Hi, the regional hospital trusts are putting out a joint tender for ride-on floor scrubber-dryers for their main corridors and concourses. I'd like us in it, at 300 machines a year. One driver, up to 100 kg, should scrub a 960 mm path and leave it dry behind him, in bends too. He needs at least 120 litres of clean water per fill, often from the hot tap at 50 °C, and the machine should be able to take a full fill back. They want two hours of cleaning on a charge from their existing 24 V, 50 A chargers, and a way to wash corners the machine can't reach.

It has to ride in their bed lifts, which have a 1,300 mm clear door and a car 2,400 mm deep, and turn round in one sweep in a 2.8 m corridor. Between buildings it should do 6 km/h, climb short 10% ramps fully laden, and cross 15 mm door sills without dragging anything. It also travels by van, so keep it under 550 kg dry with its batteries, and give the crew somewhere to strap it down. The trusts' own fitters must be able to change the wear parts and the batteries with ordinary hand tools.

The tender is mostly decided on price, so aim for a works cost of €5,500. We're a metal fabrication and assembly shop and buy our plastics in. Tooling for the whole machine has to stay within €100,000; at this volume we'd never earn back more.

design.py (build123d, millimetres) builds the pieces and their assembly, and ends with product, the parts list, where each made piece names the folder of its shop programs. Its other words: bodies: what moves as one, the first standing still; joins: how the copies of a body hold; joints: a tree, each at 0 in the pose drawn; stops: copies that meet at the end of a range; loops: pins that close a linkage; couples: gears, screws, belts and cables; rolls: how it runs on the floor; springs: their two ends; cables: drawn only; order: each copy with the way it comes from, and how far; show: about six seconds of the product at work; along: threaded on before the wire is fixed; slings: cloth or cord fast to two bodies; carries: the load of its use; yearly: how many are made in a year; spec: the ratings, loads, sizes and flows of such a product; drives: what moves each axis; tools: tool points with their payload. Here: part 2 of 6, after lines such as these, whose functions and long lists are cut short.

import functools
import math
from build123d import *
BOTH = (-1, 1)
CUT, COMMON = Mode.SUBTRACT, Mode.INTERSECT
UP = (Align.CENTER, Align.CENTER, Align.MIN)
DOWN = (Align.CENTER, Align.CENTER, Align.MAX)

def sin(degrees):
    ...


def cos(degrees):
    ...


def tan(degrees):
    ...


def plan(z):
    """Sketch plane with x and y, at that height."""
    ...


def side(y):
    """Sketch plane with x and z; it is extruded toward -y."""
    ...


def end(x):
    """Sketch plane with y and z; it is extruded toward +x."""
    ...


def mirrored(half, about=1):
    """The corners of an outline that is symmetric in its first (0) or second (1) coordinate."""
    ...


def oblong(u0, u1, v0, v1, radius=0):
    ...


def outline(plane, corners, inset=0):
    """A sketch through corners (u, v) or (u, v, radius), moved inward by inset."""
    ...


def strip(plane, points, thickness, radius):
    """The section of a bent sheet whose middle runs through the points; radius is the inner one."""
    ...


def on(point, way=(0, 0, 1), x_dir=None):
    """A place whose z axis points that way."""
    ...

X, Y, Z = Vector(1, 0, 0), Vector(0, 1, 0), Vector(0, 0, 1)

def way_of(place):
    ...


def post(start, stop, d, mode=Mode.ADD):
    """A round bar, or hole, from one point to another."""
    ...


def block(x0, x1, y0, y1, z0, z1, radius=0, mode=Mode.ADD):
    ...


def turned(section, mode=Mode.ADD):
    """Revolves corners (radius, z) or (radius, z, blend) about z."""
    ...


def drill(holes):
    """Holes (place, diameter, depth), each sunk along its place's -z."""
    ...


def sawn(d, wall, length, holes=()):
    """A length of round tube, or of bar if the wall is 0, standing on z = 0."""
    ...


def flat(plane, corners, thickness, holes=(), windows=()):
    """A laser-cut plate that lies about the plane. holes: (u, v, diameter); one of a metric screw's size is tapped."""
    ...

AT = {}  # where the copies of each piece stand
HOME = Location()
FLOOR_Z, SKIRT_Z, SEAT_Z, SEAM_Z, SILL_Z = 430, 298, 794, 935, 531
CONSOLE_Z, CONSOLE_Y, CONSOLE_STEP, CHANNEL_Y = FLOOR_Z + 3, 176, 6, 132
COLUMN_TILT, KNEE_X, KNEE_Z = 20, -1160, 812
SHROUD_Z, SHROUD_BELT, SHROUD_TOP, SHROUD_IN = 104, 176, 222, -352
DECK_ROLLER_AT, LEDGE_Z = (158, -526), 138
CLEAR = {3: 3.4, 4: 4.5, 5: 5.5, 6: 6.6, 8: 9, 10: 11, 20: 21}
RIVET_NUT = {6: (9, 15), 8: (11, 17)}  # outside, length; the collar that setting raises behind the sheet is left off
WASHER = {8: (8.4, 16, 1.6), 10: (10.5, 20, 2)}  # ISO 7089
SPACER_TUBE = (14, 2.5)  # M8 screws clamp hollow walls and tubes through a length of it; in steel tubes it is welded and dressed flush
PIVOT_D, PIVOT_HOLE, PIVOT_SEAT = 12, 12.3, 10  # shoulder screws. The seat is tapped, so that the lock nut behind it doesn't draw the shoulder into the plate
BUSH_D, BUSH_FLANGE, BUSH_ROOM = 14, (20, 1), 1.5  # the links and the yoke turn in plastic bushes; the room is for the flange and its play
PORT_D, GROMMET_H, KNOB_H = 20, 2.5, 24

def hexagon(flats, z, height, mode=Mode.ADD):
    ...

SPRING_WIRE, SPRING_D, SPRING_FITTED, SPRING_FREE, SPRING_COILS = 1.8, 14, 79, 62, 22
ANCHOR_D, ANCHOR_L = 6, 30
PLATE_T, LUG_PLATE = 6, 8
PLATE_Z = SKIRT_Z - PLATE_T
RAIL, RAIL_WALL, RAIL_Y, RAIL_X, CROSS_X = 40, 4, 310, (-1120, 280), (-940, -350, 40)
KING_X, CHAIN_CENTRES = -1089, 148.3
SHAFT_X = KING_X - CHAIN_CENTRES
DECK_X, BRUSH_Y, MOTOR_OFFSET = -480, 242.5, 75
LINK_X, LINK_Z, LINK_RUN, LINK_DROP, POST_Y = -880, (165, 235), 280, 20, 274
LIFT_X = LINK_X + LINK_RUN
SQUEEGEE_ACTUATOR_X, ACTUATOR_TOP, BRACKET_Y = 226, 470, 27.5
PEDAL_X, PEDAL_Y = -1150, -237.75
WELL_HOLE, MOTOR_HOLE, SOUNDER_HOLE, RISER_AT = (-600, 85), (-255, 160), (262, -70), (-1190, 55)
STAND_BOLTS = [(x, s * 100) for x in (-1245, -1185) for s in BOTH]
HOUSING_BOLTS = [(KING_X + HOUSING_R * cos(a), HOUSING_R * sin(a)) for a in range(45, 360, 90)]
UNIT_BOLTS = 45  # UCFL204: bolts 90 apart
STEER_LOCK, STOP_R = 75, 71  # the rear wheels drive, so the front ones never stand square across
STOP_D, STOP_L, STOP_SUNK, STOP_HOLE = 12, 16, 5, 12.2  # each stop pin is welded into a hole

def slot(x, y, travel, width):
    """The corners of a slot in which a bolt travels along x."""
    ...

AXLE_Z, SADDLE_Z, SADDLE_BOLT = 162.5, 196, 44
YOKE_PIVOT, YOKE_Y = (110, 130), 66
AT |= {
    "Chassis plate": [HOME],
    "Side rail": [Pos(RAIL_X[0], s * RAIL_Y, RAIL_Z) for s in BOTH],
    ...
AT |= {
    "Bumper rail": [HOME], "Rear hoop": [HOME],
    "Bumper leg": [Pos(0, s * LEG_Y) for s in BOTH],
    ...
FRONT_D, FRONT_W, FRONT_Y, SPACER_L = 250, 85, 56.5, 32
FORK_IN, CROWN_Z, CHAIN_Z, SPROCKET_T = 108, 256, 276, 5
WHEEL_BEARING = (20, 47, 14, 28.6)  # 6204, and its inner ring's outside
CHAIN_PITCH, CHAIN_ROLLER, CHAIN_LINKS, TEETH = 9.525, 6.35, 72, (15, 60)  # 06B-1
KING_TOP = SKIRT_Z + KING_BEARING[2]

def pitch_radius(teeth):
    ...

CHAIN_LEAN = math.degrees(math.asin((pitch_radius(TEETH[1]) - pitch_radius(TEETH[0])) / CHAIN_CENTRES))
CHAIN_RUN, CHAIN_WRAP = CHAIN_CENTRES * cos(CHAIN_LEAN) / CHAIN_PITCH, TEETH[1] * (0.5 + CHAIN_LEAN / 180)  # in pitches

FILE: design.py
def make_chain():
    ends = [[Vector(x + pitch_radius(n) * cos(a), pitch_radius(n) * sin(a)) for a in angles]
            for x, n, angles in ((0, TEETH[1], (90 + CHAIN_LEAN, 0, -90 - CHAIN_LEAN)), (-CHAIN_CENTRES, TEETH[0], (-90 - CHAIN_LEAN, 180, 90 + CHAIN_LEAN)))]
    runs = [Edge.make_line(ends[1][2], ends[0][0]), Edge.make_three_point_arc(*ends[0]), Edge.make_line(ends[0][2], ends[1][0]), Edge.make_three_point_arc(*ends[1])]
    marks = [0, CHAIN_RUN, CHAIN_RUN + CHAIN_WRAP, 2 * CHAIN_RUN + CHAIN_WRAP, CHAIN_LINKS]
    with BuildPart() as chain:
        for z in (-5.4, 2.9):
            extrude(plan(z) * Face(Wire(runs).offset_2d(4.1), [Wire(runs).offset_2d(-4.1)]), 2.5, Z)
        with Locations(*[run @ ((k - a) / (b - a)) for run, a, b in zip(runs, marks, marks[1:]) for k in range(CHAIN_LINKS) if a <= k < b]):
            Cylinder(CHAIN_ROLLER / 2, 12)
    return chain.part


def make_front_wheel():
    """z = 0 is the inner bearing's outer face."""
    seat, wide = WHEEL_BEARING[1] - 0.015, WHEEL_BEARING[2]  # M7
    z0 = FRONT_Y - FRONT_W / 2 - SPACER_L / 2
    z1, r = z0 + FRONT_W, FRONT_D / 2
    with BuildPart() as wheel:
        turned([(seat / 2, z0), (34, z0), (38, z0 + 22), (92, z0 + 22), (98, z0), (r, z0, 7), (r, z1, 7), (98, z1), (92, z1 - 22), (38, z1 - 22), (34, z1 - 14), (seat / 2, z1 - 14),
                (seat / 2, wide + SPACER_L), (20.5, wide + SPACER_L), (20.5, wide), (seat / 2, wide)])
    return wheel.part


SPACER_D, SPACER_WALL = 26.9, 3.2  # faced to the length between the wheel's shoulders, so that the axle nut, at 100 N m, clamps the inner rings only


def make_axle_spacer():
    return sawn(SPACER_D, SPACER_WALL, SPACER_L)


SHAFT_D, PIN_D, PINION_PIN, JOINT_Z, JOINT_PIN = 20, 6, 10.5, 785, 34
COLUMN = Location((SHAFT_X, 0, JOINT_Z), (0, COLUMN_TILT, 0))
SHAFT_Z, SHAFT_END, COLUMN_END, WHEEL_PIN = CHAIN_Z - SPROCKET_T / 2, 22, 470, 445
SHAFT_L, COLUMN_L = JOINT_Z - SHAFT_END - SHAFT_Z, COLUMN_END - SHAFT_END
SHAFT_HOLES = [(on((0, SHAFT_D / 2, z - SHAFT_Z), Y), PIN_D, SHAFT_D) for z in (CHAIN_Z + PINION_PIN, JOINT_Z - JOINT_PIN)]
COLUMN_HOLES = [(on((SHAFT_D / 2, 0, z - SHAFT_END), X), PIN_D, SHAFT_D) for z in (JOINT_PIN, WHEEL_PIN)]
STAND_T, SHELF_W, SHELF_Y, LOOM_Y = 4, 64, CHANNEL_Y - 4, 95
SHELVES = [Pos(SHAFT_X, 0, 690), COLUMN * Pos(0, 0, 80), COLUMN * Pos(0, 0, 255)]
CONSOLE_SCREWS = [(-1212, 540), (-1208, 790), (-1135, 991)]
FLOOR_POSTS = [(-850, 0), *mirrored([(-850, 190), (-1010, 120), (-1010, 305)])]  # sleeves under the tread plate carry the driver through the hollow nose
STAND_X, SLEEVE = (SHAFT_X - SHELF_W / 2, KNEE_X - 8), (16, 3)


def make_steering_shaft():
    return sawn(SHAFT_D, 0, SHAFT_L, SHAFT_HOLES)


def make_steering_column():
    return sawn(SHAFT_D, 0, COLUMN_L, COLUMN_HOLES)


def make_joint_yoke():
    with BuildPart() as yoke:
        turned([(10, -44), (18, -44), (18, -SHAFT_END), (21, -SHAFT_END), (21, -16), (0, -16), (0, -SHAFT_END), (10, -SHAFT_END)])
        for y in (-12, 19):
            extrude(outline(side(y), mirrored([(8, -17), (8, 8, 7.9)], 0)), 7)
        post((0, -25, 0), (0, 25, 0), 9.1, CUT)
        post((0, -25, -JOINT_PIN), (0, 25, -JOINT_PIN), PIN_D, CUT)
    return yoke.part


def make_joint_cross():
    with BuildPart() as cross:
        Box(16, 16, 11)
        for way in (X, Y):
            post(way * -19, way * 19, 9)
            post(way * -11.9, way * 11.9, 10.5)
    return cross.part


def make_bearing_unit_housing():
    with BuildPart() as housing:
        extrude(outline(plan(0), [(0, -76, 11), (33, 0, 29), (0, 76, 11), (-33, 0, 29)]), 12)
        turned([(15.05, 0), (28, 0), (27, 25.5, 3), (15.05, 25.5)])
        Cylinder(15.05, 60, mode=CUT)
        drill([(on((0, s * UNIT_BOLTS, 12)), CLEAR[10], 12) for s in BOTH])
    return housing.part


def make_bearing_unit_ring():
    with BuildPart() as ring:
        turned(oblong(SHAFT_D / 2, 15, 2.3, 34))
        post((0, 0, 29.7), (20, 0, 29.7), 6, CUT)
    return ring.part


def make_set_screw():
    with BuildPart() as screw:
        Cylinder(3, 6, align=DOWN)
        hexagon(3, -2, 2, CUT)
    return screw.part


def make_stand_side():
    corners = [(STAND_X[0], FLOOR_Z), (STAND_X[1], FLOOR_Z), (STAND_X[1], KNEE_Z), (-1104, 1022, 10), (-1200, 1058, 10), (STAND_X[0], 900)]
    return flat(side(0), corners, STAND_T, [(*p, RIVET_NUT[8][0]) for p in CONSOLE_SCREWS])


def make_stand_base():
    return flat(plan(FLOOR_Z + PLATE_T / 2), oblong(*STAND_X, -SHELF_Y, SHELF_Y), PLATE_T, [(SHAFT_X, 0, 30), (*RISER_AT, PORT_D), *[(*p, CLEAR[8]) for p in STAND_BOLTS]])


def make_bearing_shelf():
    return flat(plan(-PLATE_T / 2), oblong(-SHELF_W / 2, SHELF_W / 2, -SHELF_Y, SHELF_Y), PLATE_T, [(0, 0, 36), (0, LOOM_Y, PORT_D), *[(0, s * UNIT_BOLTS, CLEAR[10]) for s in BOTH]])


def make_stand_sleeve():
    return sawn(*SLEEVE, FLOOR_Z - SKIRT_Z)


WHEEL_FOOT, CORE_D = 424, 40


def make_steering_wheel():
    rim, rim_z = 150, 502
    with BuildPart() as wheel:
        turned([(CORE_D / 2, WHEEL_FOOT), (31, WHEEL_FOOT), (44, 470), (44, 492, 4), (40, 503, 4), (31, 504), (30, 501), (28, 501), (27, 505, 2), (0, 507), (0, COLUMN_END), (CORE_D / 2, COLUMN_END)])
        turned(oblong(rim - 14, rim + 14, rim_z - 14, rim_z + 14, 13.5))
        with Locations((0, 0, rim_z - 7)):
            with PolarLocations(rim - 2, 24, 7.5):
                Sphere(9.5, rotation=(0, 90, 0))  # finger grips
        for a in (0, 120, 240):
            way = Vector(cos(a), sin(a))
            post(way * 31 + Z * 468, way * rim + Z * rim_z, 21)
        with BuildPart(mode=Mode.PRIVATE) as spinner:
            turned([(0, 0), (9, 0), (9, 24), (25, 30, 8), (25, 58, 14), (0, 60)])
        with Locations((rim * cos(258), rim * sin(258), rim_z)):
            add(spinner.part)
        post((-50, 0, WHEEL_PIN), (50, 0, WHEEL_PIN), PIN_D, CUT)
    return wheel.part


def make_wheel_core():
    """The steel hub inside the steering wheel, which takes the pin."""
    return sawn(CORE_D, (CORE_D - SHAFT_D) / 2, COLUMN_END - WHEEL_FOOT, [(on((CORE_D / 2, 0, WHEEL_PIN - WHEEL_FOOT), X), PIN_D, CORE_D)])


UNITS = [Pos(SHAFT_X, 0, SKIRT_Z), *SHELVES]
WHEEL_SEATS = [on((KING_X, s * SPACER_L / 2, FRONT_D / 2), s * Y) for s in BOTH]
WHEEL_BEARINGS = [seat * Pos(0, 0, z) for seat in WHEEL_SEATS for z in (0, WHEEL_BEARING[2] + SPACER_L)]
AT |= {
    "Fork": [Pos(KING_X, 0)], "Kingpin": [Pos(KING_X, 0)], "Fork sprocket": [Pos(KING_X, 0, CHAIN_Z)], "Steering chain": [Pos(KING_X, 0, CHAIN_Z)],
    "Kingpin housing": [Pos(KING_X, 0, SKIRT_Z)], "Kingpin inner ring": [Pos(KING_X, 0, SKIRT_Z)], "Kingpin outer ring": [Pos(KING_X, 0, SKIRT_Z)],
    "Housing washer": [on((*p, PLATE_Z), -Z) for p in HOUSING_BOLTS], "Housing bolt": [on((*p, PLATE_Z - WASHER[8][2]), -Z) for p in HOUSING_BOLTS],
    "Kingpin washer": [Pos(KING_X, 0, KING_TOP)], "Kingpin nut": [Pos(KING_X, 0, KING_TOP + 4)],
    "Front wheel": WHEEL_SEATS, "Wheel inner ring": WHEEL_BEARINGS, "Wheel outer ring": WHEEL_BEARINGS,
    "Axle spacer": [on((KING_X, k * (SPACER_L + WHEEL_BEARING[2]) - SPACER_L / 2, FRONT_D / 2), Y) for k in range(-2, 3)],
    "Axle bolt": [on((KING_X, -FORK_IN - LUG_PLATE, FRONT_D / 2), -Y)], "Axle nut": [on((KING_X, FORK_IN + LUG_PLATE, FRONT_D / 2), Y)],
    "Steering pinion": [Pos(SHAFT_X, 0, CHAIN_Z)], "Steering shaft": [Pos(SHAFT_X, 0, SHAFT_Z)], "Steering column": [COLUMN * Pos(0, 0, SHAFT_END)],
    "Joint yoke": [Pos(SHAFT_X, 0, JOINT_Z), COLUMN * on((0, 0, 0), -Z, Y)], "Joint cross": [COLUMN],
    "Spring pin": [on((SHAFT_X, -16, CHAIN_Z + PINION_PIN), Y), on((SHAFT_X, -16, JOINT_Z - JOINT_PIN), Y), COLUMN * on((-16, 0, JOINT_PIN), X)],
    "Bearing unit housing": UNITS, "Bearing unit ring": UNITS,
    "Bearing set screw": [unit * on((SHAFT_D / 2 + 6, 0, 29.7), X) for unit in UNITS],
    "Bearing bolt": [unit * Pos(0, s * UNIT_BOLTS, 12) for unit in UNITS for s in BOTH],
    "Stand side": [Pos(0, s * (SHELF_Y + STAND_T / 2)) for s in BOTH], "Stand base": [HOME], "Bearing shelf": SHELVES,
    "Stand sleeve": [Pos(*p, SKIRT_Z) for p in STAND_BOLTS + FLOOR_POSTS], "Stand bolt": [Pos(*p, FLOOR_Z + PLATE_T) for p in STAND_BOLTS],
    "Steering wheel": [COLUMN], "Wheel core": [COLUMN * Pos(0, 0, WHEEL_FOOT)], "Wheel pin": [COLUMN * on((-35, 0, WHEEL_PIN), X)],
}
AT["Stop pin"].append(Pos(KING_X + STOP_R, 0, CHAIN_Z + SPROCKET_T / 2 - STOP_SUNK))

# ---------------------------------------------------------------- rear axle; transaxle and hubs
TYRE_W, SEAT_Y, STUB_D = 100, 403, 25
RIM_R, RIM_Z0, RIM_DRAFT, DISC, BOSS_H, BOSS_BORE, SEAT_R, RIBS, WHEEL_PCD = 139, -48, 2, (3, 11), 47, 70, 73, 8, 118
RIM_Z1, PARTING = RIM_Z0 + TYRE_W, sum(DISC) / 2
WHEEL_BOLTS = [(WHEEL_PCD / 2 * cos(a + 180 / RIBS), WHEEL_PCD / 2 * sin(a + 180 / RIBS)) for a in range(0, 360, 90)]
WHEEL_HOLES = [(Pos(*p, DISC[1]), CLEAR[10], DISC[1]) for p in WHEEL_BOLTS]
WHEEL_HUB, BRUSH_HUB = (70, 12, 56, 6), (60, 10, 19, 0)  # flange radius and thickness, length, pilot's height
HUB_BOSS, KEYWAY = 25, 15.8  # DIN 6885 keyway, 8 wide
DRIVE_LUGS, MAGNETS = [[(43 * cos(a), 43 * sin(a)) for a in range(first, 360, 120)] for first in (60, 0)]
MAGNET_D = 20
WHEEL_HUB_HOLES, BRUSH_HUB_HOLES = [(Pos(*p), 10, WHEEL_HUB[1]) for p in WHEEL_BOLTS], [(Pos(*p), d, BRUSH_HUB[1]) for places, d in ((DRIVE_LUGS, 13), (MAGNETS, MAGNET_D + 0.1)) for p in places]
TRACTION_MOTOR = (-128, 168)
DRUM_AT, CAM_AT, BRAKE_ARM, SHEATH_X = (-105, 160), Vector(-105, -88, 180), 60, -185  # the foot brake, on the gearbox's middle shaft


def rim_outside():
    return [(RIM_R - (PARTING - RIM_Z0) * tan(RIM_DRAFT), RIM_Z0), (RIM_R, PARTING), (RIM_R - (RIM_Z1 - PARTING) * tan(RIM_DRAFT), RIM_Z1)]


def wheel_casting(stock):
    """The wheel's centre, with that much stock on the seat, the boss and in the bore."""
    bore, top = BOSS_BORE / 2 - stock, BOSS_H + stock
    with BuildPart() as wheel:
        turned([(bore, -stock), (SEAT_R - stock, -stock), (SEAT_R + 3, DISC[0]), (130, DISC[0], 4), (132, RIM_Z0), *rim_outside(), (132, RIM_Z1), (130, DISC[1], 4), (45, DISC[1], 3),
                (43.5 - stock * tan(2.4), top), (bore, top), *([(bore - 1.5, PARTING)] if stock else [])])
        with BuildPart(mode=Mode.PRIVATE) as rib:
            extrude(outline(end(41), mirrored([(7, DISC[1] - 1), (7, DISC[1]), (3.6, DISC[1], 2.5), (2.2, 45)], 0)), 93)
            extrude(outline(side(10), [(41, 0), (134, 0), (134, 44), (100, 33, 60), (41, 40)]), 20, mode=COMMON)
        with PolarLocations(0, RIBS):
            add(rib.part)
    return wheel.part


def make_wheel_centre():
    with BuildPart() as wheel:
        add(wheel_casting(0))
        drill(WHEEL_HOLES)
    return wheel.part


def make_rear_tyre():
    with BuildPart() as tyre:
        turned([*rim_outside(), (147, RIM_Z1), (149, RIM_Z1 - 2), (AXLE_Z - 1, RIM_Z1 - 3, 7), (AXLE_Z, PARTING, 300), (AXLE_Z - 1, RIM_Z0 + 3, 7), (149, RIM_Z0 + 2), (147, RIM_Z0)])
    return tyre.part


def make_hub_cap():
    with BuildPart() as cap:
        turned([(30, -10), (BOSS_BORE / 2 + 0.8, -10), (BOSS_BORE / 2 + 0.8, 0), (39, 0), (39, 3, 2), (0, 4.5), (0, 2), (30, 1)])
    return cap.part


def hub(flange, thick, length, pilot, holes):
    with BuildPart() as part:
        front = [(BOSS_BORE / 2 - 0.05, 0), (BOSS_BORE / 2 - 0.05, pilot - 1), (BOSS_BORE / 2 - 1.05, pilot)] if pilot else []
        turned([(STUB_D / 2, -length), (HUB_BOSS - 1, -length), (HUB_BOSS, 1 - length), (HUB_BOSS, -thick), (flange, -thick), (flange, 0), *front, (STUB_D / 2, pilot)])
        block(0, KEYWAY, -4, 4, -length, pilot, mode=CUT)
        drill(holes)
    return part.part


def make_wheel_hub():
    return hub(*WHEEL_HUB, WHEEL_HUB_HOLES)


def make_brush_hub():
    return hub(*BRUSH_HUB, BRUSH_HUB_HOLES)


def output_shaft(hub_size, inside):
    """A keyed 25 mm shaft end with a shoulder, in its hub's coordinates."""
    _, _, length, pilot = hub_size
    with BuildPart() as shaft:
        turned([(0, -length - inside), (16, -length - inside), (16, -length), (STUB_D / 2, -length), (STUB_D / 2, pilot - 0.5), (5, pilot - 0.5), (5, pilot - 20), (0, pilot - 20)])
        block(8.5, 13, -4, 4, 2 - length, pilot - 3, mode=CUT)
    return shaft.part


def make_half_shaft():
    return output_shaft(WHEEL_HUB, 280)


def make_transaxle():
    x, z = TRACTION_MOTOR
    tube = SEAT_Y - WHEEL_HUB[2] - 3
    with BuildPart() as case:
        post((0, -tube, AXLE_Z), (0, tube, AXLE_Z), 56)
        post((0, -70, AXLE_Z), (0, 70, AXLE_Z), 96)
        extrude(outline(side(48), [(80, AXLE_Z - 80, 60), (80, AXLE_Z + 80, 60), (x - 66, z + 62, 46), (x - 66, z - 62, 46)]), 96)
        post((x, 40, z), (x, 232, z), 114)  # motor
        post((x, 232, z), (x, 280, z), 96)  # spring-applied brake
        block(x - 20, x + 20, 140, 180, z + 50, z + 72, 4)  # terminal box
        post((DRUM_AT[0], -40, DRUM_AT[1]), (DRUM_AT[0], CAM_AT.Y + 3.5, DRUM_AT[1]), 104)
        post(CAM_AT, CAM_AT + Y * 24, 12.2, CUT)
        extrude(outline(end(SHEATH_X), [(-40, 190), (-40, 214), (CAM_AT.Y + 4, CAM_AT.Z + BRAKE_ARM + 12), (CAM_AT.Y - 10, CAM_AT.Z + BRAKE_ARM + 12, 8), (CAM_AT.Y - 10, 222)]), 8)
        drill([(on((SHEATH_X + 8, CAM_AT.Y, CAM_AT.Z + BRAKE_ARM), X), 6.6, 8)])
        for s in BOTH:
            block(-60, 60, s * RAIL_Y - 18, s * RAIL_Y + 18, SADDLE_Z - 18, SADDLE_Z, 4)
            post((0, s * 66, AXLE_Z), (0, s * (tube + 1), AXLE_Z), 32.2, CUT)
        drill([(Pos(k * SADDLE_BOLT, s * RAIL_Y, SADDLE_Z), CLEAR[10], 18) for s in BOTH for k in BOTH])
    return case.part


def make_brake_arm():
    with BuildPart() as arm:
        extrude(outline(side(3), mirrored([(12, -12, 10), (7, BRAKE_ARM + 8, 6)], 0)), 6)
        post((0, 0, 0), (0, 23.5, 0), 12)
    return arm.part


REAR = [on((0, s * SEAT_Y, AXLE_Z), s * Y, (cos(8), 0, sin(8))) for s in BOTH]
AT |= {
    "Transaxle case": [HOME], "Brake arm": [Pos(CAM_AT)], "Half shaft": REAR, "Wheel hub": REAR, "Wheel centre": REAR, "Rear tyre": REAR,
    "Saddle bolt": [on((k * SADDLE_BOLT, s * RAIL_Y, SADDLE_Z - 18), -Z) for s in BOTH for k in BOTH],
    "Wheel key": [at * Pos(0, 0, 2 - WHEEL_HUB[2]) for at in REAR],
    "Wheel bolt": [at * Pos(*p, DISC[1]) for at in REAR for p in WHEEL_BOLTS],
    "Hub cap": [at * Pos(0, 0, BOSS_H) for at in REAR],
}

# ---------------------------------------------------------------- brush deck, 30 mm above the floor; its plate, motors and lift
DECK_T, DECK_DOWN, DECK_UP, BRUSH_D, BRUSH_SEAT = 4, 30, 50, 475, 84
OVERRUN, SPLAY = 20, 11  # the actuator runs on so far after the brushes land, and leaves them the deck's weight; the outer tufts splay until the two brushes meet
LINK_Y = POST_Y - LUG_PLATE - BUSH_ROOM
LINK_L, LINK_SLOPE = math.hypot(LINK_RUN, LINK_DROP), math.degrees(math.atan2(LINK_DROP, LINK_RUN))
LIFT_TUBE, LIFT_TUBE_AT, LEVER_Y, DECK_FLOAT = (30, 3), 48, 16.5, OVERRUN + 35  # the working deck can rise 35 over a crest
KNOB_AT, GUTTER_R, TOWER_Y = (218, -385), 98, LINK_Y - LUG_PLATE - 0.5
NIPPLE_X, NIPPLE_Y = -GUTTER_R * cos(20), BRUSH_Y - GUTTER_R * sin(20)
GEARBOX_BOLTS = [(u * 62, v) for u in BOTH for v in (40, -105)]
DECKS = [Location((DECK_X, 0, 0), (0, 0, a)) for a in (0, 180)]
GEARBOXES = [deck * on((0, -BRUSH_Y, SHROUD_Z), Z, -X) for deck in DECKS]
BRUSHES = [deck * on((0, -BRUSH_Y, BRUSH_SEAT), -Z, X) for deck in DECKS]
SKIRT_KNEE, SKIRT_WAY, SKIRT_LEG = Vector(160, -548), Vector(145, 80).normalized(), 155
SKIRT_T, STRAP_T, STRAP_Z, STRAP_H = 4, 1.5, 117, 24
SKIRT_SCREWS = [on((x, SKIRT_KNEE.Y, STRAP_Z), -Y) for x in (-96, 0, 96)]
SKIRT_SCREWS += [on((s * (SKIRT_KNEE.X + SKIRT_WAY.X * 135), SKIRT_KNEE.Y + SKIRT_WAY.Y * 135, STRAP_Z), (s * SKIRT_WAY.Y, -SKIRT_WAY.X, 0)) for s in BOTH]
SKIRT_SLOTS = (2, 2, 2, 3, 3)  # each screw has so much room each way along the strap, for the shroud's shrinkage
SHROUD_HOLES = ([(Pos(s * KNOB_AT[0], KNOB_AT[1], SHROUD_TOP), SPACER_TUBE[0] + 0.5, SHROUD_TOP - SHROUD_Z) for s in BOTH]
                + [(Pos(s * DECK_ROLLER_AT[0], DECK_ROLLER_AT[1], LEDGE_Z), 10.2, LEDGE_Z - SHROUD_Z) for s in BOTH])


def make_deck_plate():
    half, middle = 265, SHROUD_Z - DECK_T / 2
    with BuildPart() as deck:
        extrude(strip(side(245), [(-half, middle + 34), (-half, middle), (half, middle), (half, middle + 34)], DECK_T, 4), 490)
        extrude(outline(plan(SHROUD_Z - DECK_T), mirrored(mirrored([(half - 16, -330, 10), (296, -356, 10), (296, -440, 10), (150, -505, 60)], 0))), DECK_T)
        for s in BOTH:
            drill([(Pos(0, s * BRUSH_Y, SHROUD_Z), 64, DECK_T), (Pos(NIPPLE_X, s * NIPPLE_Y, SHROUD_Z), PORT_D, DECK_T)])
            drill([(Pos(k * KNOB_AT[0], s * KNOB_AT[1], SHROUD_Z), RIVET_NUT[8][0], DECK_T) for k in BOTH] + [(Pos(u, s * (BRUSH_Y + v), SHROUD_Z), CLEAR[8], DECK_T) for u, v in GEARBOX_BOLTS])
    return deck.part


def make_shroud_sleeve():
    return sawn(*SPACER_TUBE, SHROUD_TOP - SHROUD_Z)


def make_deck_tower():
    top = LINK_Z[1] - LINK_DROP + 17
    return flat(side(0), [(LIFT_X - 60, SHROUD_Z), (LIFT_X + 30, SHROUD_Z), (LIFT_X + 18, top, 14), (LIFT_X - 18, top, 14)], LUG_PLATE, [(LIFT_X, z - LINK_DROP, PIVOT_SEAT) for z in LINK_Z])


def make_lower_link():
    return flat(side(0), oblong(-16, LINK_L + 16, -15, 15, 14), LUG_PLATE, [(x, 0, BUSH_D) for x in (0, LINK_L)])


def make_upper_link():
    corners = mirrored([(-16, 14, 12), (LIFT_TUBE_AT, 25, 60), (LINK_L + 16, 15, 12)])
    return flat(side(0), corners, LUG_PLATE, [(0, 0, BUSH_D), (LINK_L, 0, BUSH_D), (LIFT_TUBE_AT, 0, LIFT_TUBE[0] + 0.3)])


def float_slot(x, z, travel):
    """The actuator's pin bears on the top of this slot, and leaves it when the tool rests on the floor."""
    return oblong(x - PIVOT_HOLE / 2, x + PIVOT_HOLE / 2, z - PIVOT_HOLE / 2 - travel, z + PIVOT_HOLE / 2, PIVOT_HOLE / 2)


def make_lift_lever():
    corners = [(LIFT_TUBE_AT - 26, -26, 24), (LINK_L + 16, -DECK_FLOAT - 20, 14), (LINK_L + 16, 15, 14), (LIFT_TUBE_AT - 26, 26, 24)]
    return flat(side(0), corners, LUG_PLATE, [(LIFT_TUBE_AT, 0, LIFT_TUBE[0] + 0.3)], [float_slot(LINK_L, 0, DECK_FLOAT)])


LIFT_TUBE_L = 2 * LINK_Y + LUG_PLATE


def make_lift_tube():
    return sawn(*LIFT_TUBE, LIFT_TUBE_L)


def make_actuator_housing():
    """Hangs from its eye at the origin; 205 mm between the pins when drawn in, stroke 100."""
    with BuildPart() as housing:
        post((0, -23, 0), (0, 23, 0), 24)
        block(-10, 10, -15, 15, -16, 0)
        block(-22, 60, -21, 21, -46, -15, 20)
        post((0, 0, -46), (0, 0, -178), 33)
        post((38, 0, -46), (38, 0, -118), 37)
        post((0, -30, 0), (0, 30, 0), PIVOT_HOLE, CUT)
        post((0, 0, -44), (0, 0, -180), 20.3, CUT)
    return housing.part


def make_actuator_rod():
    with BuildPart() as rod:
        post((0, -12, 0), (0, 12, 0), 24)
        Cylinder(10, 159, align=UP)
        post((0, -12, 0), (0, 12, 0), 10.2, CUT)
    return rod.part


def make_brush_gearmotor():
    with BuildPart() as motor:
        block(-72, 72, -117, 52, 0, 10, 10)
        block(-50, 50, -MOTOR_OFFSET - 50, 50, 10, 86, 48)
        post((0, -MOTOR_OFFSET, 86), (0, -MOTOR_OFFSET, 104), 118)
        post((0, -MOTOR_OFFSET, 104), (0, -MOTOR_OFFSET, 270), 108)
        post((0, -MOTOR_OFFSET, 270), (0, -MOTOR_OFFSET, 292), 98)
        post((0, 0, 0), (0, 0, 70), 32.2, CUT)
        post((0, 0, 9.9), (0, 0, 24.1), 60.2, CUT)
        drill([(Pos(*p, 10), CLEAR[8], 10) for p in GEARBOX_BOLTS])
    return motor.part


def make_brush_shaft():
    seat = BRUSH_SEAT - SHROUD_Z
    with BuildPart() as shaft:
        add(output_shaft(BRUSH_HUB, 70))
        post((0, 0, seat - 10), (0, 0, seat - 24), 60)  # output bearing
    return shaft.part


def make_brush():
    """Upside down, as its hub: z = 0 is the disc's back."""
    bristle = BRUSH_SEAT - DECK_DOWN
    with BuildPart() as brush:
        turned([(30, 3), (62, 3), (62, 0), (82, 0), (86, 8), (110, 8), (114, 0), (BRUSH_D / 2 - 12, 0), (BRUSH_D / 2 - 6, 18), (30, 18)])
        with BuildSketch(plan(18)):
            for radius, count in ((180, 24), (135, 16)):
                with PolarLocations(radius, count):
                    Circle(8.5)
        extrude(amount=bristle - 18)
        with PolarLocations(BRUSH_D / 2 - 15, 60):
            add(Solid.extrude(plan(18) * Face(Wire.make_circle(8.5)), (SPLAY, 0, bristle - 18)))
        with PolarLocations(GUTTER_R, 6):
            Cylinder(7, 40, mode=CUT)  # water falls through these from the gutter
    return brush.part


def make_brush_plate():
    with BuildPart() as plate:
        turned(oblong(30, 62, 0, 3))
        with Locations(*DRIVE_LUGS):
            Cylinder(6.3, 9, align=DOWN)
    return plate.part


def make_brush_magnet():
    return sawn(MAGNET_D, 0, BRUSH_HUB[1])


def skirt_section(z, offset, thickness):
    """A band that follows the shroud's outer wall."""
    middle = offset + thickness / 2
    knee = SKIRT_KNEE + Vector(tan(SKIRT_WAY.get_angle(X) / 2), -1) * middle
    return strip(plan(z), mirrored([(p.X, p.Y) for p in (knee, knee + SKIRT_WAY * SKIRT_LEG)][::-1], 0), thickness, 200 + offset)


def skirt_slots():
    for at, room in zip(SKIRT_SCREWS, SKIRT_SLOTS):
        face = Plane(at.position, Z.cross(way_of(at)), way_of(at))
        extrude(outline(face, slot(0, 0, (-room, room), CLEAR[5])), SKIRT_T + STRAP_T + 1, both=True, mode=CUT)


def make_splash_skirt():
    with BuildPart() as skirt:
        loft([skirt_section(DECK_DOWN, 9, 13), skirt_section(STRAP_Z - STRAP_H / 2 - 1, 0, 9)], ruled=True)
        with Locations(*[Location((x, -520, DECK_DOWN)) for x in range(-286, 287, 13)]):
            Box(1.5, 140, 58, align=UP, mode=CUT)
        for s in BOTH:
            block(s * 288 - 5, s * 288 + 5, -490, -360, DECK_DOWN, SHROUD_Z - 20)  # its ends turn in under the deck
        extrude(skirt_section(STRAP_Z - STRAP_H / 2 - 1, 0, SKIRT_T), STRAP_H + 2)
        skirt_slots()
    return skirt.part


def make_skirt_strap():
    with BuildPart() as strap:
        extrude(skirt_section(STRAP_Z - STRAP_H / 2, SKIRT_T, STRAP_T), STRAP_H)
        skirt_slots()
    return strap.part


def make_hose_tail(d=12):
    r = d / 2
    with BuildPart() as tail:
        turned([(0.8 * r, -10), (r, -10), (r, GROMMET_H), (r + 4, GROMMET_H), (r + 4, 6), (r + 0.5, 6), (r + 0.5, 26), (0.8 * r, 26)])
    return tail.part


def make_grommet(hole=PORT_D, bore=12, depth=8):
    """A top-hat seal, 4% over its hole (2 mm at most) and 5% under what it grips."""
    neck = hole / 2 + min(hole * 0.02, 1)
    with BuildPart() as grommet:
        turned([(bore * 0.475, -depth), (neck, -depth), (neck, 0), (neck + 2.5, 0), (neck + 2.5, GROMMET_H), (bore * 0.475, GROMMET_H)])
    return grommet.part


def make_tube_plug():
    r = LIFT_TUBE[0] / 2
    with BuildPart() as plug:
        turned([(0, 2), (r, 2, 1), (r, 0), (r - LIFT_TUBE[1] + 0.4, 0), (r - LIFT_TUBE[1] + 0.4, -12), (r - 6, -12), (r - 6, -1), (0, -1)])
    return plug.part


def link_at(y, z):
    return Location((LINK_X, y, z), (0, LINK_SLOPE, 0))


LIFT_PIN = Vector(LIFT_X, 0, LINK_Z[1] - LINK_DROP)
AT |= {
    "Deck plate": [Pos(DECK_X, 0)], "Deck tower": [Pos(0, s * TOWER_Y) for s in BOTH],
    "Lower link": [link_at(s * LINK_Y, LINK_Z[0]) for s in BOTH], "Upper link": [link_at(s * LINK_Y, LINK_Z[1]) for s in BOTH],
    "Lift lever": [link_at(LEVER_Y, LINK_Z[1])], "Lift tube": [link_at(0, LINK_Z[1]) * on((LIFT_TUBE_AT, -LIFT_TUBE_L / 2, 0), Y)],
    "Link pivot": [on((LINK_X, s * (POST_Y - LUG_PLATE / 2), z), -s * Y) for z in LINK_Z for s in BOTH]
                  + [on((LIFT_X, s * (TOWER_Y + LUG_PLATE / 2), z - LINK_DROP), s * Y) for z in LINK_Z for s in BOTH],
    "Link bush": [on((x, s * (LINK_Y + LUG_PLATE / 2), z - drop), s * Y) for z in LINK_Z for s in BOTH for x, drop in ((LINK_X, 0), (LIFT_X, LINK_DROP))],
    "Brush gearmotor": GEARBOXES, "Gearbox bolt": [at * Pos(*p, 10) for at in GEARBOXES for p in GEARBOX_BOLTS],
    "Brush shaft": BRUSHES, "Brush hub": BRUSHES, "Brush": BRUSHES, "Brush plate": BRUSHES, "Brush key": [at * Pos(0, 0, 2 - BRUSH_HUB[2]) for at in BRUSHES],
    "Brush magnet": [at * Pos(*p, -BRUSH_HUB[1]) for at in BRUSHES for p in MAGNETS],
    "Hub washer": [at * Pos(0, 0, WHEEL_HUB[3]) for at in REAR] + BRUSHES, "Hub bolt": [at * Pos(0, 0, WHEEL_HUB[3] + 4) for at in REAR] + [at * Pos(0, 0, 4) for at in BRUSHES],
    "Deck shroud": DECKS, "Splash skirt": DECKS, "Skirt strap": DECKS,
    "Skirt screw": [deck * at * Pos(0, 0, SKIRT_T + STRAP_T) for deck in DECKS for at in SKIRT_SCREWS],
    "Skirt insert": [deck * at for deck in DECKS for at in SKIRT_SCREWS],
    "Shroud knob": [deck * Pos(s * KNOB_AT[0], KNOB_AT[1], SHROUD_TOP) for deck in DECKS for s in BOTH],
    **{name: [deck * Pos(s * KNOB_AT[0], KNOB_AT[1], SHROUD_Z) for deck in DECKS for s in BOTH] for name in ("Shroud sleeve", "Deck rivet nut")},
    **{name: [deck * on((s * DECK_ROLLER_AT[0], DECK_ROLLER_AT[1], z), way) for deck in DECKS for s in BOTH]
       for name, z, way in (("Deck roller", LEDGE_Z + 0.3, Z), ("Deck roller pin", SHROUD_Z, Z), ("Deck roller washer", SHROUD_Z, -Z))},
    "Deck nipple": [Pos(DECK_X + NIPPLE_X, s * NIPPLE_Y, SHROUD_Z) for s in BOTH],
}
AT |= {"Deck grommet": AT["Deck nipple"], "Tube plug": [AT["Lift tube"][0] * on((0, 0, z), way) for z, way in ((0, -Z), (LIFT_TUBE_L, Z))]}

# ---------------------------------------------------------------- squeegee, sized as it lies on the floor and placed raised; yoke and springs
RAISED, SWING, SWING_X = 15, 10, 165  # at 12 degrees of swing the beam would rub a rear tyre
LIFTED = Pos(YOKE_PIVOT[0], 0, YOKE_PIVOT[1]) * Rot(0, -RAISED, 0) * Pos(-YOKE_PIVOT[0], 0, -YOKE_PIVOT[1])
ARC_X, BEAM_R, BEAM_W, BEAM_T, BEAM_TOP, BEAM_ARC = -380, 787, 50, 8, 68, 44
BLADE_T, BAND_T, FLANGE_T, BAND_Z, SCREW_Z, BEAM_Z = 4, 1.5, 3, 28, 46, BEAM_TOP - BEAM_T
BLADE_Z = -5  # the blades reach below the castors, so the floor lays them over by 32 degrees
FRONT_SHIFT, FRONT_ARC = 200, 34.8  # the front blade has a flatter arc, and closes on the rear one at both tips
REAR_R, FRONT_R = BEAM_R + BEAM_W / 2, BEAM_R - BEAM_W / 2 + FRONT_SHIFT
CLAMP_ANGLE, CASTOR_ANGLE, CASTOR_SPREAD, ROLLER_ANGLE, CASTOR_R = 10, 27.5, 7.5, 42.5, 894
REAR_SCREWS, FRONT_SCREWS, LATCH_ANGLE = (-43.3, -28, -14, 5, 25, 43.3), (-31, -11, 11, 31), 19
GUARD_ANGLE, GUARD_R, GUARD_T, GUARD_ARC = 40, 28, 2, 65
SPIGOT, SPIGOT_Z, SPIGOT_L, CARRIER_Z, STUD_L = (38, 1.5), 22, 106, 96, 70
YOKE_Z = CARRIER_Z + PLATE_T + 0.25
SPRING_X, SPRING_Y, SPRING_Z, YOKE_EDGE, LUG_PIN, SQUEEGEE_FLOAT = 252, 32, 122, 50, (245, 200), 25
SWING_STOP = (236, (YOKE_EDGE + STOP_D / 2 + (236 - SWING_X) * sin(SWING)) / cos(SWING))
ARC = Pos(ARC_X, 0)


def round_at(angle, radius, z, outward=0):
    """A place on the squeegee's arc: upright, or looking out (1) or in (-1)."""
    way = Vector(cos(angle), sin(angle))
    return on(way * radius + Z * z, way * outward, Z) if outward else on(way * radius + Z * z, Z, way)


CASTOR_KNOBS = [s * CASTOR_ANGLE + k * CASTOR_SPREAD for s in BOTH for k in BOTH]


def arc_band(section, start, stop, mode=Mode.ADD):
    revolve(outline(Plane.XZ.rotated((0, 0, start)), section), Axis.Z, stop - start, mode=mode)


def make_squeegee_beam():
    """The top plate. Two flanges are welded under it, and the suction runs between them."""
    holes = [(0, SPIGOT[0] + 0.2), *[(s * CLAMP_ANGLE, 10) for s in BOTH], *[(a, 8) for a in (*CASTOR_KNOBS, -ROLLER_ANGLE, ROLLER_ANGLE)]]
    with BuildPart() as beam:
        arc_band(oblong(REAR_R - BEAM_W, REAR_R, BEAM_Z, BEAM_TOP), -BEAM_ARC, BEAM_ARC)
        drill([(round_at(a, BEAM_R, BEAM_TOP), d, BEAM_T) for a, d in holes])
    return beam.part


NOTCH_ARC, NOTCH_H = 0.5, 17  # the front blade's notches let the water in

STRIPS = {  # inner radius, thickness, lower and upper edge, first and last angle, screws and their holes, notches
    "Rear flange": (REAR_R - FLANGE_T, FLANGE_T, BAND_Z, BEAM_Z, -BEAM_ARC, BEAM_ARC, REAR_SCREWS, 4),
    "Front flange": (FRONT_R, FLANGE_T, BAND_Z, BEAM_Z, -FRONT_ARC, FRONT_ARC, FRONT_SCREWS, 4),
    "Rear blade": (REAR_R, BLADE_T, BLADE_Z, BEAM_TOP, -BEAM_ARC - 1.5, BEAM_ARC + 1.5, REAR_SCREWS, CLEAR[4]),
    "Front blade": (FRONT_R - BLADE_T, BLADE_T, BLADE_Z, BEAM_Z, -37, 37, FRONT_SCREWS, CLEAR[4], range(-28, 29, 8)),
    "Long blade strap": (REAR_R + BLADE_T, BAND_T, BAND_Z, BEAM_TOP, -BEAM_ARC, LATCH_ANGLE - 0.5, REAR_SCREWS, CLEAR[4]),
    "Short blade strap": (REAR_R + BLADE_T, BAND_T, BAND_Z, BEAM_TOP, LATCH_ANGLE + 0.5, BEAM_ARC, REAR_SCREWS, CLEAR[4]),
    "Front blade strap": (FRONT_R - BLADE_T - BAND_T, BAND_T, BAND_Z, BEAM_Z, -FRONT_ARC, FRONT_ARC, FRONT_SCREWS, CLEAR[4]),
    "Strap guard": (GUARD_R, GUARD_T, BAND_Z, BEAM_TOP, -GUARD_ARC, GUARD_ARC, (), 0),
}


def strip_holes(radius, thickness, start, stop, screws, d):
    return [(round_at(a, radius + thickness, SCREW_Z, 1), d, thickness + 1) for a in screws if start < a < stop]


def curved_strip(radius, thickness, low, high, start, stop, screws, d, notches=()):
    with BuildPart() as part:
        arc_band(oblong(radius, radius + thickness, low, high), start, stop)
        if screws:
            drill(strip_holes(radius, thickness, start, stop, screws, d))
        for a in notches:
            arc_band(oblong(radius - 1, radius + thickness + 1, low - 1, low + NOTCH_H), a - NOTCH_ARC / 2, a + NOTCH_ARC / 2, CUT)
    return part.part


def make_rear_flange():
    return curved_strip(*STRIPS["Rear flange"])


def make_front_flange():
    return curved_strip(*STRIPS["Front flange"])


def make_strap_guard():
    return curved_strip(*STRIPS["Strap guard"])


def make_rear_blade():
    return curved_strip(*STRIPS["Rear blade"])


def make_front_blade():
    return curved_strip(*STRIPS["Front blade"])


def make_long_blade_strap():
    return curved_strip(*STRIPS["Long blade strap"])


def make_short_blade_strap():
    return curved_strip(*STRIPS["Short blade strap"])


def make_front_blade_strap():
    return curved_strip(*STRIPS["Front blade strap"])


def make_strap_latch():
    r = REAR_R + BLADE_T + BAND_T
    with BuildPart() as latch:
        arc_band(oblong(r, r + 11, SCREW_Z - 13, SCREW_Z + 13), 0.9, 4.4)
        arc_band(oblong(r, r + 8, SCREW_Z - 9, SCREW_Z + 9), -2.2, -1.2)
        for z in (-9, 6):
            arc_band(oblong(r + 4, r + 7, SCREW_Z + z, SCREW_Z + z + 3), -1.3, 1)
    return latch.part


def make_suction_spigot():
    return sawn(*SPIGOT, SPIGOT_L)


CASTOR_T, CASTOR_TOP = 4, 98


def make_castor_bracket():
    u, v, low = BEAM_R * cos(CASTOR_SPREAD), BEAM_R * sin(CASTOR_SPREAD), BEAM_TOP + CASTOR_T / 2
    with BuildPart() as bracket:
        extrude(strip(side(18), [(u, low), (838, low), (838, CASTOR_TOP - CASTOR_T / 2), (CASTOR_R + 18, CASTOR_TOP - CASTOR_T / 2)], CASTOR_T, 4), 36)
        block(u - 16, u + 18, -v - 16, v + 16, BEAM_TOP, BEAM_TOP + CASTOR_T, 8)
        drill([(Pos(u, s * v, BEAM_TOP + CASTOR_T), CLEAR[8], CASTOR_T) for s in BOTH] + [(Pos(CASTOR_R, 0, CASTOR_TOP), CLEAR[10], CASTOR_T)])
    return bracket.part


CASTOR_H, CASTOR_TRAIL, CASTOR_WHEEL, CASTOR_STEM = 70, 22, 50, 45  # nut and knob set each castor 6 up or down, and with it the blades' lay-over


def make_castor_head():
    with BuildPart() as head:
        turned([(0, -12), (6, -12), (6, -4), (18, -4), (17, 0), (8, 0), (8, 6), (5, 6), (5, CASTOR_STEM), (0, CASTOR_STEM)])
    return head.part


def make_castor_fork():
    z = CASTOR_WHEEL / 2 - CASTOR_H
    with BuildPart() as fork:
        extrude(outline(side(13), [(-14, -8), (16, -8), (CASTOR_TRAIL + 9, z - 8, 7), (CASTOR_TRAIL - 7, z - 8, 7)]), 26)
        block(-30, 40, -11, 11, -70, -13, mode=CUT)
        turned(oblong(0, 18, -12, -4.1))
        post((0, 0, -12.1), (0, 0, 0), 12.2, CUT)
        post((CASTOR_TRAIL, -16, z), (CASTOR_TRAIL, 16, z), 6)
    return fork.part


def make_castor_wheel():
    with BuildPart() as wheel:
        turned(mirrored([(3.1, -10.8), (7, -10.8), (7, -7), (17, -7), (18, -9), (CASTOR_WHEEL / 2, -9, 5)]))
    return wheel.part


def make_squeegee_carrier():
    x, y = ARC_X + BEAM_R * cos(CLAMP_ANGLE), BEAM_R * sin(CLAMP_ANGLE)
    corners = mirrored([(SWING_X - 34, 36, 24), (SPRING_X - 10, 136, 20), (x - 30, y + 34, 20), (x + 26, y + 30, 6), (x + 26, y + 5.5), (x - 5.5, y + 5.5, 5.4), (x - 5.5, y - 5.5, 5.4), (x + 26, y - 5.5),
                        (x + 26, y - 32, 6), (x - 28, 44, 20)])
    holes = [(SWING_X, 0, PIVOT_HOLE)] + [(SPRING_X, s * (SPRING_Y + SPRING_FITTED + ANCHOR_D), 6) for s in BOTH] + [(SWING_STOP[0], s * SWING_STOP[1], STOP_HOLE) for s in BOTH]
    return flat(plan(CARRIER_Z + PLATE_T / 2), corners, PLATE_T, holes)


def make_squeegee_yoke():
    (x, z), y, low = YOKE_PIVOT, YOKE_Y - PLATE_T / 2, YOKE_Z + PLATE_T / 2
    with BuildPart() as yoke:
        extrude(strip(end(x - 18), [(-y, z + 22), (-y, low), (y, low), (y, z + 22)], PLATE_T, 8), 36)
        extrude(outline(plan(YOKE_Z), mirrored([(x, 40), (x + 32, 40), (x + 48, YOKE_EDGE), (SPRING_X + 14, YOKE_EDGE, 8)])), PLATE_T)
        drill([(on((x, YOKE_Y, z), Y), PIVOT_SEAT, 2 * YOKE_Y), (Pos(SWING_X, 0, YOKE_Z + PLATE_T), PIVOT_SEAT, PLATE_T)] + [(Pos(SPRING_X, s * SPRING_Y, YOKE_Z + PLATE_T), 6, PLATE_T) for s in BOTH])
    return yoke.part


def make_yoke_lug():
    (x, z), low = LUG_PIN, YOKE_Z + PLATE_T
    return flat(side(0), [(182, low), (240, low), (x + 17, z - SQUEEGEE_FLOAT - 18, 10), (x + 17, z + 15, 14), (x - 19, z + 15, 14)], LUG_PLATE, [], [float_slot(x, z, SQUEEGEE_FLOAT)])


SQUEEGEE = LIFTED * ARC
FRONT = SQUEEGEE * Pos(-FRONT_SHIFT, 0)
STUDS = [SQUEEGEE * round_at(s * CLAMP_ANGLE, BEAM_R, 0) for s in BOTH]  # the carrier lies on a lock nut on each stud; 6 up or down there sets the blades' pitch and roll
GUARD_CENTRE = math.sqrt((REAR_R + BLADE_T + BAND_T) ** 2 - (GUARD_R * sin(GUARD_ARC)) ** 2) - GUARD_R * cos(GUARD_ARC)
SQUEEGEE_PIN = (LIFTED * Pos(LUG_PIN[0], 0, LUG_PIN[1])).position
ACTUATOR_EYES = [Vector(x, 0, ACTUATOR_TOP) for x in (LIFT_X, SQUEEGEE_ACTUATOR_X)]
ACTUATORS = [(on(eye, eye - pin, Y.cross(eye - pin)), on(pin, eye - pin, Y.cross(eye - pin))) for eye, pin in zip(ACTUATOR_EYES, (LIFT_PIN, SQUEEGEE_PIN))]
SQUEEGEE_STROKE = (ACTUATOR_EYES[1] - Vector(LUG_PIN[0], 0, LUG_PIN[1])).length - (ACTUATOR_EYES[1] - SQUEEGEE_PIN).length
CASTORS = [SQUEEGEE * round_at(s * CASTOR_ANGLE, CASTOR_R, CASTOR_H) * Rot(0, 0, 180 - s * CASTOR_ANGLE) for s in BOTH]
SPRING_ENDS = [[(LIFTED * Pos(SPRING_X, s * (SPRING_Y + ANCHOR_D / 2 + k), SPRING_Z)).position for k in (0, SPRING_FITTED)] for s in BOTH]
AT |= {name: [FRONT if name.startswith("Front") else SQUEEGEE] for name in ("Squeegee beam", *STRIPS)}
AT |= {
    "Squeegee yoke": [LIFTED], "Yoke lug": [LIFTED * Pos(0, LEVER_Y)], "Squeegee carrier": [LIFTED],
    "Yoke pivot": [on((YOKE_PIVOT[0], s * YOKE_Y, YOKE_PIVOT[1]), s * Y) for s in BOTH],
    "Swing pivot": [LIFTED * on((SWING_X, 0, YOKE_Z), -Z)],
    "Actuator housing": [housing for housing, _ in ACTUATORS], "Actuator rod": [rod for _, rod in ACTUATORS],
    "Actuator pivot": [on(eye + Y * (BRACKET_Y - LUG_PLATE / 2), -Y) for eye in ACTUATOR_EYES], "Rod pin": [on(pin + Y * 12, Y) for pin in (LIFT_PIN, SQUEEGEE_PIN)],
    "Strap latch": [SQUEEGEE * Rot(0, 0, LATCH_ANGLE)], "Suction spigot": [SQUEEGEE * round_at(0, BEAM_R, SPIGOT_Z)],
    "Strap guard": [SQUEEGEE * round_at(s * GUARD_ANGLE, GUARD_CENTRE, 0) for s in BOTH],
    "Yoke bush": [on((YOKE_PIVOT[0], s * (YOKE_Y + BUSH_ROOM), YOKE_PIVOT[1]), -s * Y) for s in BOTH],
    **{name: [at * on((0, 0, z), way) for at in STUDS] for name, z, way in (
        ("Carrier stud", BEAM_Z + STUD_L, Z), ("Stud nut", BEAM_TOP, Z), ("Pitch nut", CARRIER_Z - WASHER[10][2], -Z), ("Pitch washer", CARRIER_Z, -Z), ("Squeegee knob", CARRIER_Z + PLATE_T, Z))},
    "Blade screw": [SQUEEGEE * round_at(a, REAR_R + BLADE_T + BAND_T, SCREW_Z, 1) for a in REAR_SCREWS] + [FRONT * round_at(a, FRONT_R - BLADE_T - BAND_T, SCREW_Z, -1) for a in FRONT_SCREWS],
    "Castor bracket": [SQUEEGEE * Rot(0, 0, s * CASTOR_ANGLE) for s in BOTH],
    "Bracket knob": [SQUEEGEE * round_at(a, BEAM_R, BEAM_TOP + CASTOR_T) for a in CASTOR_KNOBS],
    "Castor head": CASTORS, "Castor fork": CASTORS, "Castor wheel": [at * on((CASTOR_TRAIL, 0, CASTOR_WHEEL / 2 - CASTOR_H), Y) for at in CASTORS],
    "Castor knob": [at * Pos(0, 0, CASTOR_TOP - CASTOR_H) for at in CASTORS], "Castor nut": [at * on((0, 0, CASTOR_TOP - CASTOR_T - CASTOR_H), -Z) for at in CASTORS],
    "End roller pin": [SQUEEGEE * round_at(s * ROLLER_ANGLE, BEAM_R, BEAM_TOP) for s in BOTH],
    "Spring anchor": [LIFTED * Pos(SPRING_X, s * y, z + PLATE_T) for y, z in ((SPRING_Y, YOKE_Z), (SPRING_Y + SPRING_FITTED + ANCHOR_D, CARRIER_Z)) for s in BOTH],
}
AT["End roller"] = [at * Pos(0, 0, 0.3) for at in AT["End roller pin"]]
AT["Stop pin"] += [LIFTED * Pos(SWING_STOP[0], s * SWING_STOP[1], CARRIER_Z + PLATE_T - STOP_SUNK) for s in BOTH]

# ---------------------------------------------------------------- pedals; pivots, springs, sensors and the brake's cable
BRAKE_PIVOT, BRAKE_STOP, BRAKE_TRAVEL, BRAKE_SPRING_Z, SENSOR_AT = (-990, 270), (-1050, 268), 6, 175, (-1112, 280)
FLAG_Z = SENSOR_AT[1] + 1  # at rest the lever's edge stands just over the sensor's middle, so the first of the pedal's travel uncovers it
CABLE_Z, CABLE_Y, WIRE_X = 150, PEDAL_Y - 10, -1075  # the brake's wire has its eye on a shoulder screw in the bracket, and the lever pushes its sheath 12.5 mm away
PEDAL_FACE = PEDAL_Y + PLATE_T / 2 + 0.25
PAD, PAD_T, PAD_SCREWS = Location((PEDAL_X, PEDAL_Y - PLATE_T / 2, 553), (0, 10, 0)), 3, (-24, -42)
BRAKE_SPRING_X = (BRAKE_PIVOT[0], BRAKE_PIVOT[0] - SPRING_FITTED - ANCHOR_D)
TREAD_T, TREADLE, TREADLE_HINGE, TREADLE_RISE, TREADLE_TRAVEL = 2.5, Pos(-1140, 262, FLOOR_Z + 2.5), (72, 0, 22), 21, 15
TREAD_SCREWS = [(x, s * y) for x, y in ((-1205, 358), (-800, 398), (-800, 120)) for s in BOTH]
TREADLE_SPRING_X, TREADLE_SPRING_FREE, TREADLE_SPRING_COILS, TREADLE_SPRING = 5, 48, 9, (16, 1.6, 40)  # outside, wire, fitted length
TREADLE_SCREWS = [(-1140 + u, 262) for u in (-76, 30)]


def make_pedal_bracket():
    corners = [(SENSOR_AT[0] - 16, PLATE_Z), (SENSOR_AT[0] - 16, 250, 20), (WIRE_X - 14, CABLE_Z - 15, 10), (WIRE_X + 16, CABLE_Z - 15, 10), (-968, 250, 10), (-968, PLATE_Z)]
    return flat(side(0), corners, LUG_PLATE, [(*BRAKE_PIVOT, PIVOT_SEAT), (*BRAKE_STOP, PIVOT_SEAT), (*SENSOR_AT, 12), (BRAKE_SPRING_X[1], BRAKE_SPRING_Z, 6), (WIRE_X, CABLE_Z, PIVOT_SEAT)])


def make_brake_lever():
    (x, z), (u, v), r = BRAKE_PIVOT, BRAKE_STOP, PIVOT_HOLE / 2
    top = [(x + 16, z + 18, 14), (u - 24, z + 18, 20), (SENSOR_AT[0] + 14, FLAG_Z, 20), (PEDAL_X + 11, FLAG_Z, 6)]
    corners = [*top, (PEDAL_X + 9, 540, 4), (PEDAL_X - 15, 540, 4), (PEDAL_X - 11, z - 16, 20), (x - 17, z - 16, 8), (x - 11, CABLE_Z - 12, 9), (x + 11, CABLE_Z - 12, 9)]
    slot = oblong(u - r - 0.3, u + r + 0.3, v - PIVOT_D / 2, v + PIVOT_D / 2 + (x - u) * sin(BRAKE_TRAVEL), r)
    pad = [(PAD * Pos(0, 0, h)).position for h in PAD_SCREWS]
    return flat(side(0), corners, PLATE_T, [(x, z, PIVOT_HOLE), (x, BRAKE_SPRING_Z, 6), (x, CABLE_Z, 6), *[(p.X, p.Z, 6) for p in pad]], [slot])


def make_brake_pad():
    with BuildPart() as pad:
        extrude(strip(end(-45), [(-PAD_T / 2, -54), (-PAD_T / 2, 0), (56, 0)], PAD_T, 3), 90)
        extrude(outline(side(70), mirrored([(45, 10), (45, -14), (12, -30), (12, -54, 8)], 0)), 100, mode=COMMON)
        drill([(on((0, -PAD_T, h), -Y), CLEAR[6], PAD_T) for h in PAD_SCREWS])
    return pad.part


def make_cable_stop():
    z = PEDAL_Y - PLATE_T / 2 - CABLE_Y
    with BuildPart() as stop:
        turned([(0, -6), (3, -6), (3, 0), (7, 0), (7, 2 * z), (0, 2 * z)])
        post((-8, 0, z), (8, 0, z), 2.5, CUT)
        post((0, 0, z), (8, 0, z), 6.2, CUT)
    return stop.part


def make_brake_sensor():
    with BuildPart() as sensor:
        Cylinder(6, 36, align=UP)
        hexagon(17, 7.5, 4)
    return sensor.part


def make_accelerator_base():
    x, _, z = TREADLE_HINGE
    with BuildPart() as base:
        block(-90, 88, -38, 38, 0, 6, 8)
        block(-58, -12, -24, 24, 6, 32, 6)  # sensor
        post((TREADLE_SPRING_X, 0, 6), (TREADLE_SPRING_X, 0, 11), 12)
        for s in BOTH:
            extrude(outline(side(s * 33 + 3), mirrored([(12, 5), (9, z + 9, 8)], 0)).moved(Pos(x, 0)), 6)
        post((x, -36, z), (x, 36, z), 8)
        drill([(Pos(u + 1140, 0, 6), CLEAR[5], 6) for u, _ in TREADLE_SCREWS])
    return base.part


def make_accelerator_treadle():
    with BuildPart() as treadle:
        post((0, -29.5, 0), (0, 29.5, 0), 20)
        block(-205, -16, -40, 40, 2, 12, 14)
        block(-20, 0, -29.5, 29.5, 2, 9)
        for x in range(-190, -20, 20):
            block(x, x + 8, -32, 32, 12, 15)
        post((0, -31, 0), (0, 31, 0), 8.2, CUT)
        seat = Rot(0, -TREADLE_RISE, 0) * Pos(TREADLE_SPRING_X - TREADLE_HINGE[0], 0, 6 + TREADLE_SPRING[2] - TREADLE_HINGE[2])
        with Locations(seat):
            Cylinder(9, 9, align=UP)
            Cylinder(6, 4, align=DOWN)
    return treadle.part


def make_treadle_spring():
    return sawn(*TREADLE_SPRING)


def make_tread_plate():
    corners = mirrored([(KNEE_X - 4, CHANNEL_Y + 2, 6), (-1236, CHANNEL_Y + 2, 6), (-1236, 372, 14), (-1124, 420, 40), (-756, 420, 14)])
    holes = [(*p, CLEAR[5]) for p in TREAD_SCREWS + TREADLE_SCREWS] + [(-1173, 262, 14)]
    return flat(plan(FLOOR_Z + TREAD_T / 2), corners, TREAD_T, holes, [oblong(PEDAL_X - 34, PEDAL_X + 16, PEDAL_Y - 7, PEDAL_Y + 7, 5)])


SPRING_ENDS.append([Vector(BRAKE_SPRING_X[0] - ANCHOR_D / 2 - k, PEDAL_Y - 16, BRAKE_SPRING_Z) for k in (0, SPRING_FITTED)])
AT |= {
    "Pedal bracket": [Pos(0, PEDAL_FACE + LUG_PLATE / 2)], "Brake lever": [Pos(0, PEDAL_Y)], "Brake pad": [PAD], "Tread plate": [HOME],
    "Pedal pivot": [on((x, PEDAL_FACE, z), -Y) for x, z in (BRAKE_PIVOT, BRAKE_STOP)], "Wire pin": [on((WIRE_X, PEDAL_FACE, CABLE_Z), -Y)],
    "Pad screw": [PAD * on((0, -PAD_T, h), -Y) for h in PAD_SCREWS],
    "Brake sensor": [on((SENSOR_AT[0], PEDAL_FACE + 0.5, SENSOR_AT[1]), Y)],
    "Spring": [on(a, b - a) for a, b in SPRING_ENDS], "Cable stop": [on((BRAKE_PIVOT[0], PEDAL_Y - PLATE_T / 2, CABLE_Z), -Y, X)],
    "Treadle spring": [TREADLE * Pos(TREADLE_SPRING_X, 0, 6)], "Accelerator base": [TREADLE], "Accelerator treadle": [TREADLE * Location(TREADLE_HINGE, (0, TREADLE_RISE, 0))],
    "Tread screw": [Pos(*p, FLOOR_Z + TREAD_T) for p in TREAD_SCREWS], "Treadle screw": [Pos(*p, FLOOR_Z + TREAD_T + 6) for p in TREADLE_SCREWS],
}
AT["Spring anchor"] += [on((BRAKE_SPRING_X[0], PEDAL_Y - PLATE_T / 2, BRAKE_SPRING_Z), -Y), on((BRAKE_SPRING_X[1], PEDAL_FACE, BRAKE_SPRING_Z), -Y)]

# ---------------------------------------------------------------- console fittings and lamps
COVER_T, DASH_T, PANEL_Y, PANEL_SCREW_Y, SWITCH_HOLE = 1.5, 2, 158, 151, 22.5
